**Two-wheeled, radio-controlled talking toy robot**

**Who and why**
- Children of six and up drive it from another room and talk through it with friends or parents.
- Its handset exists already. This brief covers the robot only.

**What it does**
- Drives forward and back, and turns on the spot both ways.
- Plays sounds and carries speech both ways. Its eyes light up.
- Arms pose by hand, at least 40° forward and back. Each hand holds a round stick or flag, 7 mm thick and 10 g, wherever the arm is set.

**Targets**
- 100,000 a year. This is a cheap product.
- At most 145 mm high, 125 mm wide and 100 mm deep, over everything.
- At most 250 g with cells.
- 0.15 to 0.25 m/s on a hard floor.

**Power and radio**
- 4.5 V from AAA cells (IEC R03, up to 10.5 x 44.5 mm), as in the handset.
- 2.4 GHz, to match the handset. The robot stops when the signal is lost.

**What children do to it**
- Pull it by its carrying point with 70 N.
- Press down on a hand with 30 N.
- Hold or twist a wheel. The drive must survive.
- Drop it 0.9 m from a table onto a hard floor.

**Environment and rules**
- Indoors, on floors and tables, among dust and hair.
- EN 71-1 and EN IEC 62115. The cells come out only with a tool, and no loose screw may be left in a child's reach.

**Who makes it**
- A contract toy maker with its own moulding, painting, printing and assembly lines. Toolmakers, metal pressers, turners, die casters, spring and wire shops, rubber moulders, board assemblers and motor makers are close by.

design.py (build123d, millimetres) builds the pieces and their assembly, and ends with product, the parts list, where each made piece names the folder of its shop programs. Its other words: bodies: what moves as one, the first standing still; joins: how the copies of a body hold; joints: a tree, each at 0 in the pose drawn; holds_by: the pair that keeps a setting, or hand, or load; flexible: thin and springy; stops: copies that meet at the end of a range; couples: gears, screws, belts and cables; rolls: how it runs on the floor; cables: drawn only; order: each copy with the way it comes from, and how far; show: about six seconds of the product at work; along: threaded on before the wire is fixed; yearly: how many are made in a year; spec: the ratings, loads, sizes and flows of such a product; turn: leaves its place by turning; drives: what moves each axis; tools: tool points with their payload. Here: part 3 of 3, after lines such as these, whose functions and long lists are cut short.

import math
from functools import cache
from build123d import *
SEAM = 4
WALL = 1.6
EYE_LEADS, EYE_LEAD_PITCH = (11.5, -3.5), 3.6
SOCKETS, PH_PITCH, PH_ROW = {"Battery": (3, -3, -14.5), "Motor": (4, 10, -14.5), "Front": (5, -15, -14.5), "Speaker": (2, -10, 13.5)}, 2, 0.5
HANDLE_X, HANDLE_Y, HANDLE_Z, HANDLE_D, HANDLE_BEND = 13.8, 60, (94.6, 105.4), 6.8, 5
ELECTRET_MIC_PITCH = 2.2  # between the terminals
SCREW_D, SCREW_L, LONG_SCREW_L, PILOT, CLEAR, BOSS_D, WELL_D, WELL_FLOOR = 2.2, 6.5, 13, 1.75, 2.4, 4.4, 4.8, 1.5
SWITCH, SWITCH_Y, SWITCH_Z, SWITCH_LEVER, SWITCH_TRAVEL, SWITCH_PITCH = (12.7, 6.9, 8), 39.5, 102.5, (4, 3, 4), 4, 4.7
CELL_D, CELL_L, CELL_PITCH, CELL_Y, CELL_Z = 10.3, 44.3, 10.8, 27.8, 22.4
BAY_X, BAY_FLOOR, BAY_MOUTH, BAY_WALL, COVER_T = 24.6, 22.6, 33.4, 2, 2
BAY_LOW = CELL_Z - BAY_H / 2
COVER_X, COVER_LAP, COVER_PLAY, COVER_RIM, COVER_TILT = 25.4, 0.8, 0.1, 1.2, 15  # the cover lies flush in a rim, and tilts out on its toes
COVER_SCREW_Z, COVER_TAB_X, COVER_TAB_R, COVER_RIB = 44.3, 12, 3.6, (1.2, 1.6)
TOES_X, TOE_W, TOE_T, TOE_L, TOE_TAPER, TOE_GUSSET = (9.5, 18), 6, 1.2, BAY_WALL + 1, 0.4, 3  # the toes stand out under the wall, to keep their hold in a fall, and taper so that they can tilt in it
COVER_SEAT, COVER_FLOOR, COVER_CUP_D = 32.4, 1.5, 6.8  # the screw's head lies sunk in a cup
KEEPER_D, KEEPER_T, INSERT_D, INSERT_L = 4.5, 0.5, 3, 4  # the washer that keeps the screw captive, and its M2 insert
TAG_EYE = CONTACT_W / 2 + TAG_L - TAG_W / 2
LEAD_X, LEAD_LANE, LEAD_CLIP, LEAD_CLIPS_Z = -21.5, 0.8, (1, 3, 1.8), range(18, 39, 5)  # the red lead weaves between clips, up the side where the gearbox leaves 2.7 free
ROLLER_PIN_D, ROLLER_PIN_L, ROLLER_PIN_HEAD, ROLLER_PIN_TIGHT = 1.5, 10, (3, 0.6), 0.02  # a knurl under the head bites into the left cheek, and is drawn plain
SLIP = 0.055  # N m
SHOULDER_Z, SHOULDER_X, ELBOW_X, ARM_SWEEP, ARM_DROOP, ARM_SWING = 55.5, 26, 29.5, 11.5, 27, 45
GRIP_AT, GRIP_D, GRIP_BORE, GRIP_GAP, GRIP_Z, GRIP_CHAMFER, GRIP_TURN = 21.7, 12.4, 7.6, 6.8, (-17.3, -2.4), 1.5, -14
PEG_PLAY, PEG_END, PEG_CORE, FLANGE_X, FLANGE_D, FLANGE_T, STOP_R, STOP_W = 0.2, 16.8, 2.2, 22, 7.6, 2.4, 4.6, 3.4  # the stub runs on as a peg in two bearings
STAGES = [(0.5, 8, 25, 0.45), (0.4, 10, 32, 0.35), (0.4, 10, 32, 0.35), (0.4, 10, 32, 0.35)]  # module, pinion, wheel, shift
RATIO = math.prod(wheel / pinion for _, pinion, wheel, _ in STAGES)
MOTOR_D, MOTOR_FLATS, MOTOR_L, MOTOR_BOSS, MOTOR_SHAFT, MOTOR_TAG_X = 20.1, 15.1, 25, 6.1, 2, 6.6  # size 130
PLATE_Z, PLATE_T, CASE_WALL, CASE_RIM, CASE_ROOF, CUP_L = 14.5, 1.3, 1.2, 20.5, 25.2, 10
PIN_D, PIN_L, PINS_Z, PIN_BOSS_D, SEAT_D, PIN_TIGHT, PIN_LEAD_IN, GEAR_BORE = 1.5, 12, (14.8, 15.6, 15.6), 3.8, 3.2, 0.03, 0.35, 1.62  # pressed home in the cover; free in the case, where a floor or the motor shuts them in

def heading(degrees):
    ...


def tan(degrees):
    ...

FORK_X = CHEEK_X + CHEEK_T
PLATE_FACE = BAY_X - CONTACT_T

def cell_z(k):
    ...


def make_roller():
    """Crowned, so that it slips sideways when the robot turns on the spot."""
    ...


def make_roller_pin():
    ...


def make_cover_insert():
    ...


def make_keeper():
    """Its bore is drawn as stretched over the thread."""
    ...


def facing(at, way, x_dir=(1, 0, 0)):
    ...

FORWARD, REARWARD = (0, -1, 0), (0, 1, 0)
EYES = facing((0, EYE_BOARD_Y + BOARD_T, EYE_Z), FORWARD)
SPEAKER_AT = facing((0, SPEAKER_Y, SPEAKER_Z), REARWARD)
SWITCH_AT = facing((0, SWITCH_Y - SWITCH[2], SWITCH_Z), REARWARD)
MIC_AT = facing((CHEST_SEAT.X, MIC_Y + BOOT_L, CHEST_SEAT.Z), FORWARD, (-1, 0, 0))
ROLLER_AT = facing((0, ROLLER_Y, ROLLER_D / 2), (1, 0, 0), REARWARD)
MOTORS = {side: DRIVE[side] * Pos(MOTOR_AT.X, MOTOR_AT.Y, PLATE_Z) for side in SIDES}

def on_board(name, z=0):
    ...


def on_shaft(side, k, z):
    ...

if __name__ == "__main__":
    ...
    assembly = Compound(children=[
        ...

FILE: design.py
        facing((0, COVER_SEAT - KEEPER_T, COVER_SCREW_Z), REARWARD) * make_keeper(),  # Retaining washer-1
        facing((0, COVER_SEAT - KEEPER_T, COVER_SCREW_Z), REARWARD) * make_cover_insert(),  # Cover insert-1
        ROLLER_AT * make_roller(),  # Roller-1
        ROLLER_AT * Pos(0, 0, FORK_X - ROLLER_PIN_L) * make_roller_pin(),  # Roller pin-1
    ])


# ---------------------------------------------------------------- wiring

def spot(place, x=0, y=0, z=0):
    return tuple((place * Pos(x, y, z)).position)


def into_plug(name, pin):
    """The last three points of a lead, which comes to its plug from behind."""
    plug, x = on_board(name), (pin - (SOCKETS[name][0] + 1) / 2) * PH_PITCH
    return [spot(plug, x, PH_ROW - 6, 15), spot(plug, x, PH_ROW - 0.8, 12.5), spot(plug, x, PH_ROW, 7.8)]


def lead(colour, d, *points):
    points = [Vector(p) for p in points]
    ways = [(points[min(k + 1, len(points) - 1)] - points[max(k - 1, 0)]).normalized() for k in range(len(points))]
    return {"d": d, "finish": f"{colour} plastic", "through": [["frame", [round(v, 2) for v in p], [round(v, 3) for v in way]] for p, way in zip(points, ways)]}


def motor_tag(side, end):
    return spot(MOTORS[side], end * MOTOR_TAG_X, 0, -MOTOR_L - 2.4)


POWER, SIGNAL = 0.9, 0.7  # 28 and 30 AWG
TAG_Y, LEAD_Y = CELL_Y - TAG_EYE, BAY_FLOOR - WALL - POWER / 2 - 0.1
# Rails: VBAT, 4.5 V from three AAA cells through the slide switch (3 A), a transistor against reversed cells and a resettable fuse (holds 0.75 A, trips at 1.5 A),
# 0.4 A when driving and 0.7 A with both wheels held. VHOLD, 1000 uF behind a Schottky diode, which the motors cannot drain; from it the regulator gives 2.5 V, 25 mA, to
# controller, radio and memory, which all work down to 2.0 V. On half-used cells an abrupt start takes VBAT to 2.6 V and an abrupt reversal to 1.7 V; the logic keeps 2.4 V and 2.2 V.
# Left and right motor (0.3 A each when its clutch slips, 0.75 A at the start): one bridge of AO3400A and AO3401A transistors each (3 A), the upper ones driven through DMG1012T, by the red and blue and the yellow and green pair,
# up the neck to the motor plug. The controller ramps each start over 0.2 s, and lets a motor coast for 0.1 s before it reverses.
# Speaker (0.45 W at most): PAM8302A on VBAT, white pair. Microphone: biased from 2.5 V into the controller's converter, grey pair. Eye board (40 mA): a transistor on VBAT, orange and brown pair.
# Microphone and eyes share the front plug. There is no brake, encoder or stop button: the controller turns both bridges off when the radio link is lost, and the switch cuts everything.
# The leads from the rear shell lie in loops in the head, so that it can be drawn back far enough to unplug them.
CABLES = [
    lead("red", POWER, (-PLATE_FACE, TAG_Y, cell_z(0)), (LEAD_X - 0.8, LEAD_Y, cell_z(0) + 1.4), *[(LEAD_X - (-1) ** k * 0.1, LEAD_Y, z) for k, z in enumerate(LEAD_CLIPS_Z)],
         (LEAD_X, LEAD_Y, 40.6), (-19.5, 20.6, 42), (-14, 21, 42.4), (-10.5, 20.5, 49), (-8, 22, 64), (-6, 24.5, 86), (-2.5, 22.5, 97.5), spot(SWITCH_AT, 0, 0, -8), spot(SWITCH_AT, 0, 0, -3)),
    lead("red", POWER, spot(SWITCH_AT, SWITCH_PITCH, 0, -3), spot(SWITCH_AT, SWITCH_PITCH, 0, -8), (-1, 18.5, 103), (-13, 18, 104), (-26, 18, 103), (-32, 18, 95), (-26, 18, 88), (-12, 20, 87),
         (-1, 22, 83.5), (4, 22, 77), (5, 19.5, 72.5), *into_plug("Battery", 1)),
    lead("black", POWER, (BAY_X, TAG_Y, cell_z(2)), (25.3, 20, 35.8), (25, 20, 39), (23, 21.4, 41.3), (18, 23, 41.6), (12.8, 23.4, 43.4), (10.5, 22, 52),
         (13, 22, 66), (24, 22, 72), (29, 21, 79), (22, 23, 83), (14, 24, 76), (7, 23, 68), (1.5, 18.5, 68), *into_plug("Battery", 3)),
    lead("red", POWER, motor_tag(1, 1), (-12.7, 2.6, 39), (-12.6, 4, 46), (-13, 11, 62), *into_plug("Motor", 4)),
    lead("blue", POWER, motor_tag(1, -1), (-12.6, -11, 28), (-12.4, -12, 34), (-12, -7.5, 40.5), (-11, 0, 46.5), (-11, 10, 62), *into_plug("Motor", 3)),
    lead("yellow", POWER, motor_tag(-1, 1), (12.7, 12.6, 28), (12.5, 9, 37), (11, 7.5, 45), (2, 9, 54), (-7.5, 12, 63), *into_plug("Motor", 2)),
    lead("green", POWER, motor_tag(-1, -1), (11.8, 7, 10.6), (11.3, 12.5, 9.8), (11.4, 17.4, 14.5), (12.5, 17, 24), (12.5, 13.6, 31), (12.5, 10.4, 38), (11.6, 9.2, 45), (3.5, 10.5, 54.5), (-5.5, 13, 63),
         *into_plug("Motor", 1)),
    *[lead("grey", SIGNAL, spot(MIC_AT, ELECTRET_MIC_PITCH / 2 * pole, 0, -0.2), spot(MIC_AT, ELECTRET_MIC_PITCH / 2 * pole, -0.6, -4), (10 - pole, 3, 53), (14 - pole, 12, 65), *into_plug("Front", pin))
      for pole, pin in ((-1, 1), (1, 2))],
    *[lead("white", SIGNAL, spot(SPEAKER_AT, -1.4 * pole, -8.9, -3.7), spot(SPEAKER_AT, 2 - 1.4 * pole, -9.5, -8), (13, 21 - pole, 89), (26, 19 - pole, 88), (32, 18 - pole, 94),
           (26, 19 - pole, 98), (16, 20 - pole, 97), *into_plug("Speaker", pin)) for pole, pin in ((-1, 1), (1, 2))],
    *[lead(colour, SIGNAL, spot(EYES, EYE_LEADS[0] + EYE_LEAD_PITCH / 2 * pole, EYE_LEADS[1], 0), spot(EYES, EYE_LEADS[0] + 1.5 * pole, -6, -2.6), (12 + pole, -2.6, 78), (12 + pole, 0, 73), (12 + pole, 10, 71),
           *into_plug("Front", pin)) for colour, pole, pin in (("orange", 1, 4), ("brown", -1, 5))],
]


# ---------------------------------------------------------------- the product

def moulded(name, material, finish, **more):
    return {name: {"folder": name.lower().replace(" ", "_"), "material": material, "finish": finish, **more}}


def copies(name, *numbers):
    return [f"{name}-{n}" for n in numbers]


def put(names, way=None, travel=None):
    names = [names] if isinstance(names, str) else names
    return {"put": names, **({"from": list(way), "travel": travel} if way else {})}


GREEN, BLACK, NATURAL = "#86e21e plastic", "#232a31 plastic", "#ece8dc plastic"
MOTOR_NAME, SWITCH_NAME, SPEAKER_NAME = "small brushed DC motor 130, 6 V, 12500 rpm", "slide switch SPDT, 12.7 x 6.9, 4 mm travel, lever 4", "small loudspeaker 28 x 5, 8 ohm, 0.5 W"
MIC_NAME = "electret microphone capsule 6 x 2.7, solder pads, -42 dB"
HANDS = [("left", 1, 1), ("right", -1, 2)]  # name, side, number of its copies
# At 4.5 V a motor gives 0.5 mN m near 7,600 rpm, and four stages pass 0.7 of it; the clutch sets the peak. On a hard floor it runs at 8,900 rpm, which is 0.2 m/s.
RATED, PEAK, SPEED = round(0.0005 * RATIO * 0.7, 3), SLIP, round(8900 / RATIO * 6)


def train(hand, n):
    """Joint, wheel and pinion of each shaft from motor to axle."""
    return [(f"{hand} motor", None, f"Motor pinion-{n}"), (f"{hand} first gear", *[f"First gear-{n}"] * 2), (f"{hand} second gear", *[f"Middle gear-{2 * n - 1}"] * 2),
            (f"{hand} third gear", *[f"Middle gear-{2 * n}"] * 2), (f"{hand} wheel", f"Output gear-{n}", None)]


def drive_steps(hand, side, n):
    """The gears are stacked in the cover. The wheel goes on before the motor, while an anvil can reach the axle."""
    out, back = (side, 0, 0), (-side, 0, 0)
    return {"group": f"{hand} drive", "steps": [
        put(f"Gear cover-{n}"), put(copies("Gear pin", 3 * n - 2, 3 * n - 1, 3 * n), back, 15),
        {"group": f"{hand} axle", "steps": [put(f"Axle-{n}"), put(f"Output gear-{n}", back, 12)]}, put(f"@{hand} axle", back, 30),
        put(f"Middle gear-{2 * n}", back, 15), put(f"Middle gear-{2 * n - 1}", back, 15), put(f"First gear-{n}", back, 15),
        put(f"Gear case-{n}", back, 15), put(f"Gearbox screw-{n}", out, 15), *[put(f"{name}-{n}", out, 15) for name in ("Wheel", "Clutch", "Wheel face")],
        {"group": f"{hand} motor", "steps": [put([f"Motor-{n}", f"Motor shaft-{n}"]), put(f"Motor pinion-{n}", out, 12), put(f"Motor capacitor-{n}", back, 8)]},
        put(f"@{hand} motor", back, 45)]}


SIX = range(1, 7)
SPRUNG = ["Link contact-1", "Link contact-2", "End contact-2"]  # the plates at the minus poles
LEFT, RIGHT, UP, DOWN = (1, 0, 0), (-1, 0, 0), (0, 0, 1), (0, 0, -1)
GRIP = Vector(ELBOW_X, SEAM, SHOULDER_Z + sum(GRIP_Z) / 2) + heading(ARM_SWEEP) * GRIP_AT

product = {
    "name": "Remote control talking robot",
    "yearly": 100000,
    "pieces": {
        **moulded("Front shell", "ABS", GREEN), **moulded("Rear shell", "ABS", GREEN), **moulded("Battery cover", "ABS", GREEN),
        **moulded("Face lens", "PC", "#04260f clear"), **moulded("Eye mask", "ABS", "#04260f plastic"), **moulded("Eye diffuser", "PC", "#fffde0 plastic"), **moulded("Light box", "ABS", "white plastic"),
        **moulded("Left strip", "ABS", "#c9d3dc paint"), **moulded("Right strip", "ABS", "#c9d3dc paint"),
        **moulded("Left ear", "ABS", BLACK), **moulded("Right ear", "ABS", BLACK), **moulded("Crown panel", "ABS", BLACK),
        **moulded("Chest disc", "ABS", "#868a90 plastic"), **moulded("Microphone boot", "silicone", "black rubber"),
        **moulded("Belly panel", "PC", "#10151b plastic", set=True), **moulded("Handle", "ABS", BLACK), **moulded("Backpack", "ABS", BLACK),
        **moulded("Left arm", "PA6-GF30", BLACK), **moulded("Right arm", "PA6-GF30", BLACK), **moulded("Friction pad", "silicone", "black rubber"),
        **moulded("Wheel", "ABS", BLACK), **moulded("Wheel face", "ABS", BLACK), **moulded("Clutch", "acetal (POM)", "white plastic"), **moulded("Roller", "acetal (POM)", BLACK),
        **moulded("Gear case", "acetal (POM)", "#d8d8d0 plastic"), **moulded("Gear cover", "acetal (POM)", "#d8d8d0 plastic"),
        **moulded("Motor pinion", "PA6", NATURAL), **moulded("First gear", "acetal (POM)", "white plastic"),
        **moulded("Middle gear", "acetal (POM)", "white plastic"), **moulded("Output gear", "PA6", NATURAL),
        "Axle": {"folder": "axle", "material": "steel 42CrMo4", "finish": "nickel"},
        "Roller pin": {"folder": "roller_pin", "material": "cold-heading steel C10C", "finish": "nickel"},
        **{f"{kind} contact": {"folder": f"{kind.lower()}_contact", "material": "steel DC01", "finish": "nickel"} for kind in ("Link", "End")},
        "Cell spring": {"folder": "cell_spring", "material": "spring steel", "finish": "nickel"},
        "Main board": {"folder": "main_board", "material": "FR4", "finish": "green"},
        "Eye board": {"folder": "eye_board", "material": "FR4", "finish": "white"},
        "Motor": {"bought": MOTOR_NAME, "material": "steel", "finish": "zinc steel", "grams": 16.6},
        "Motor shaft": {"bought": MOTOR_NAME, "material": "steel", "finish": "steel", "grams": 0.27},
        "Motor capacitor": {"bought": "ceramic disc capacitor 100 nF 50 V", "material": "ceramic, tinned copper leads", "finish": "#c8802c plastic", "grams": 0.1},
        "Speaker": {"bought": SPEAKER_NAME, "material": "zinc steel", "finish": "zinc steel", "grams": 5.3},
        "Speaker cone": {"bought": SPEAKER_NAME, "material": "polyester film", "finish": "black", "grams": 0.16, "flexible": True},
        "Microphone": {"bought": MIC_NAME, "material": "aluminium", "finish": "aluminium", "grams": 0.16},
        "Microphone cloth": {"bought": MIC_NAME, "material": "polyester cloth", "finish": "black", "grams": 0.001},
        "Microphone board": {"bought": MIC_NAME, "material": "glass epoxy board", "finish": "green", "grams": 0.084},
        "Microphone terminals": {"bought": MIC_NAME, "material": "tinned copper", "finish": "tin", "grams": 0.004},
        "Switch": {"bought": SWITCH_NAME, "material": "zinc steel", "finish": "zinc steel", "grams": 1.54},
        "Switch lever": {"bought": SWITCH_NAME, "material": "pom", "finish": "black plastic", "grams": 0.3},
        **{f"{name} socket": {"bought": f"JST B{pins}B-PH-K board socket, {pins} pins, 2 A", "material": "PA6, tinned brass pins", "finish": "white plastic", "grams": round(0.075 * pins, 2)} for name, (pins, _, _) in SOCKETS.items()},
        **{f"{name} plug": {"bought": f"JST PHR-{pins} crimp plug, {pins} pins, 2 A", "material": "PA6", "finish": NATURAL, "grams": round(0.05 * pins, 2)} for name, (pins, _, _) in SOCKETS.items()},
        "Cell": {"bought": "CELL AAA", "grams": 11.5}, "Gear pin": {"bought": f"ISO2338 {PIN_D}x{PIN_L}"},
        **{f"{kind} screw": {"bought": f"TAPPING {SCREW_D}x{SCREW_L}"} for kind in ("Shell", "Gearbox", "Face", "Board", "Handle", "Backpack")},
        "Tie screw": {"bought": f"TAPPING {SCREW_D}x{LONG_SCREW_L}"}, "Cover screw": {"bought": "ISO7045 M2x6"}, "Cover insert": {"bought": f"INSERT M2x{INSERT_L}"},
        "Retaining washer": {"bought": f"nylon retaining washer for M2, {KEEPER_D} x {KEEPER_T}", "material": "PA6", "finish": NATURAL, "grams": 0.01},
    },
    "bodies": {
        "frame": ["Front shell-1"], "switch": ["Switch lever-1"], "roller": ["Roller-1"],
        **{f"{hand} arm": [f"{hand.title()} arm-1"] for hand, _, _ in HANDS},
        **{f"{hand} wheel": [f"{name}-{n}" for name in ("Wheel", "Wheel face", "Clutch", "Axle", "Output gear")] for hand, _, n in HANDS},
        **{f"{hand} motor": [f"Motor shaft-{n}", f"Motor pinion-{n}"] for hand, _, n in HANDS},
        **{joint: [gear] for hand, _, n in HANDS for joint, gear, _ in train(hand, n)[1:4]},
    },
    "joins": [
        *[[f"{a}-{n}", f"{b}-{n}", how] for n in (1, 2) for a, b, how in (("Motor pinion", "Motor shaft", "press"), ("Output gear", "Axle", "press"), ("Clutch", "Axle", "press"),
                                                                        ("Wheel face", "Wheel", "glue"), ("Motor capacitor", "Motor", "solder"))],
        *[[f"Gear pin-{k}", f"Gear cover-{(k + 2) // 3}", "press"] for k in SIX], ["Roller pin-1", "Rear shell-1", "press"],
        *[[f"{name} socket-1", "Main board-1", "solder"] for name in SOCKETS], *[[f"{name} plug-1", f"{name} socket-1", "press"] for name in SOCKETS],  # the plugs have a friction lock
        ["Face lens-1", "Eye mask-1", "glue"], ["Belly panel-1", "Front shell-1", "stake"], ["Chest disc-1", "Front shell-1", "glue"], ["Microphone boot-1", "Chest disc-1", "press"], ["Microphone-1", "Microphone boot-1", "press"],
        *[[name, "Rear shell-1", "glue"] for name in ("Speaker-1", "Switch-1")], *[[f"{hand.title()} strip-1", "Front shell-1", "glue"] for hand, _, _ in HANDS],
        *[[name, "Rear shell-1", "glue"] for name in ("Left ear-1", "Right ear-1", "Crown panel-1")],  # by their keys and all that lies behind the seam, so that the shells still part
        *[[f"{name}-{n}", "Rear shell-1", "press"] for name in ("Friction pad", "Link contact", "End contact") for n in (1, 2)],
        *[[f"Cell spring-{k}", plate, "solder"] for k, plate in enumerate(SPRUNG, 1)],
        ["Cover insert-1", "Rear shell-1", "press"],  # it is melted in with its knurl
    ],
    "joints": [
        *[{"name": joint, "type": "hinge", "on": "frame", "moves": joint, "at": list(spot(on_shaft(side, k, CASE_RIM))), "axis": [1, 0, 0]}
          for hand, side, n in HANDS for k, (joint, _, _) in reversed(list(enumerate(train(hand, n))))],
        *[{"name": f"{hand} shoulder", "type": "hinge", "on": "frame", "moves": f"{hand} arm", "at": [side * (FLANGE_X + 2), SEAM, SHOULDER_Z], "axis": [-1, 0, 0],
           "range": [-ARM_SWING, ARM_SWING], "holds_by": [f"Friction pad-{n}", f"{hand.title()} arm-1"]} for hand, side, n in HANDS],
        {"name": "roller", "type": "hinge", "on": "frame", "moves": "roller", "at": list(spot(ROLLER_AT)), "axis": [1, 0, 0]},
        {"name": "power", "type": "slide", "on": "frame", "moves": "switch", "at": list(spot(SWITCH_AT, z=SWITCH[2])), "axis": [1, 0, 0], "range": [0, SWITCH_TRAVEL], "holds_by": ["Switch lever-1", "Switch-1"]},
    ],
    "stops": [{"joint": f"{hand} shoulder", "at": at, "between": [f"{hand.title()} arm-1", shell]} for hand, _, _ in HANDS for at, shell in ((-ARM_SWING, "Front shell-1"), (ARM_SWING, "Rear shell-1"))],
    "couples": [{"follows": fast[0], "drive": slow[0], "ratio": -stage[2] / stage[1], "between": [fast[2], slow[1]]}
                for hand, _, n in HANDS for stage, fast, slow in reversed(list(zip(STAGES, train(hand, n), train(hand, n)[1:])))],
    "drives": [{"joint": f"{hand} wheel", "by": [f"Motor-{n}", f"Motor shaft-{n}"], "rated": RATED, "peak": PEAK, "speed": SPEED} for hand, _, n in HANDS],
    "tools": [{"on": f"{hand.title()} arm-1", "at": [side * round(GRIP.X, 1), round(GRIP.Y, 1), round(GRIP.Z, 1)], "payload_kg": 0.01} for hand, side, _ in HANDS],
    "rolls": {"along": list(FORWARD), "wheels": [[f"{hand} wheel", f"Wheel-{n}"] for hand, _, n in HANDS] + [["roller", "Roller-1"]]},
    "cables": CABLES,
    "order": [
        put("Front shell-1"), put("Belly panel-1", FORWARD, 15), put("Chest disc-1", FORWARD, 20),
        {"group": "microphone", "steps": [put("Microphone boot-1"), put([f"Microphone{part}-1" for part in ("", " cloth", " board", " terminals")], REARWARD, 8)]}, put("@microphone", REARWARD, 30),
        {"group": "face", "steps": [put("Eye mask-1"), put("Face lens-1", FORWARD, 10)]}, put("@face", FORWARD, 20),
        put("Eye diffuser-1", REARWARD, 40), put("Light box-1", REARWARD, 40), put(copies("Face screw", 1, 2), REARWARD, 35),
        put("Eye board-1", REARWARD, 30), put("Board screw-1", REARWARD, 30),
        {"group": "main board", "steps": [put("Main board-1"), put([f"{name} socket-1" for name in SOCKETS], REARWARD, 10)]}, put("@main board", REARWARD, 25), put(copies("Board screw", 2, 3), REARWARD, 25),
        {"group": "gearbox", "steps": [drive_steps(*HANDS[0]), put("@left drive"), drive_steps(*HANDS[1]), put("@right drive", RIGHT, 45), put("Tie screw-1", LEFT, 40), put("Tie screw-2", RIGHT, 40)]},
        put("@gearbox", REARWARD, 40), put("Left strip-1", LEFT, 15), put("Right strip-1", RIGHT, 15), put(["Left arm-1", "Right arm-1"], REARWARD, 25),
        put(["Motor plug-1", "Front plug-1"], REARWARD, 15),  # the front shell lies on its face; all that the rear shell brings is fast in it
        {"group": "back", "steps": [
            put("Rear shell-1"), put("Cover insert-1", REARWARD, 10), put("Handle-1", REARWARD, 15), put(copies("Handle screw", 1, 2), FORWARD, 50),
            put(["Switch-1", "Switch lever-1"], FORWARD, 50), put(["Speaker-1", "Speaker cone-1"], FORWARD, 40), put(copies("Friction pad", 1, 2), FORWARD, 12),
            put("Roller-1", REARWARD, 12), put("Roller pin-1", LEFT, 15),
            *[step for k, (plate, inward) in enumerate(zip(SPRUNG, (RIGHT, LEFT, RIGHT)), 1)
              for step in ({"group": f"sprung contact {k}", "steps": [put(plate), put(f"Cell spring-{k}", inward, 5)]}, put(f"@sprung contact {k}", REARWARD, 22))],
            put("End contact-1", REARWARD, 22)]},
        put(["Battery plug-1", "Speaker plug-1"], REARWARD, 15), put("@back", REARWARD, 40), put(copies("Shell screw", *SIX), REARWARD, 50),
        put("Left ear-1", LEFT, 12), put("Right ear-1", RIGHT, 12), put("Crown panel-1", UP, 12), put("Backpack-1", REARWARD, 20), put(copies("Backpack screw", 1, 2), REARWARD, 15),
        {"put": ["Cell-1"], "path": [[0, 7, 0], [0, 14, 6]]}, put(copies("Cell", 2, 3), REARWARD, 20),  # each goes in minus end first, against its spring
        put("Retaining washer-1", REARWARD, 10),
        {"put": ["Battery cover-1"], "turn": {"at": [0, BAY_MOUTH + COVER_T, BAY_LOW], "axis": [-1, 0, 0], "angle": COVER_TILT}, "path": [[0, round(TOE_L * tan(COVER_TILT), 2), TOE_L], [0, 2, 0], [0, 12, 4]]},
        put("Cover screw-1", REARWARD, 15),  # the washer stays on it from then on, and the cover tilts out on its toes
    ],
    "show": [
        {"move": {"power": SWITCH_TRAVEL}, "seconds": 0.3}, {"light": True, "seconds": 0.4},
        {"move": {"roll": 150}, "seconds": 1.2},
        {"move": {"left shoulder": -ARM_SWING, "right shoulder": ARM_SWING}, "seconds": 0.7},
        {"move": {"left wheel": 360, "right wheel": -360}, "seconds": 1.2},
        {"move": {"left shoulder": ARM_SWING, "right shoulder": -ARM_SWING}, "seconds": 0.8},
        {"move": {"roll": 0, "left shoulder": 0, "right shoulder": 0}, "seconds": 1.4},
    ],
    "spec": {"grams": 200, "volts": 4.5, "size": [None, None, 130],  # the pieces add up to about 230 g
             "loads": [{"on": "Handle-1", "newtons": 70, "way": list(UP), "at": [0, HANDLE_Y, HANDLE_Z[1]]},  # a child's pull, and its push on a hand
                       {"on": "Left arm-1", "newtons": 30, "way": list(DOWN), "at": [round(v, 1) for v in GRIP]}]},
}
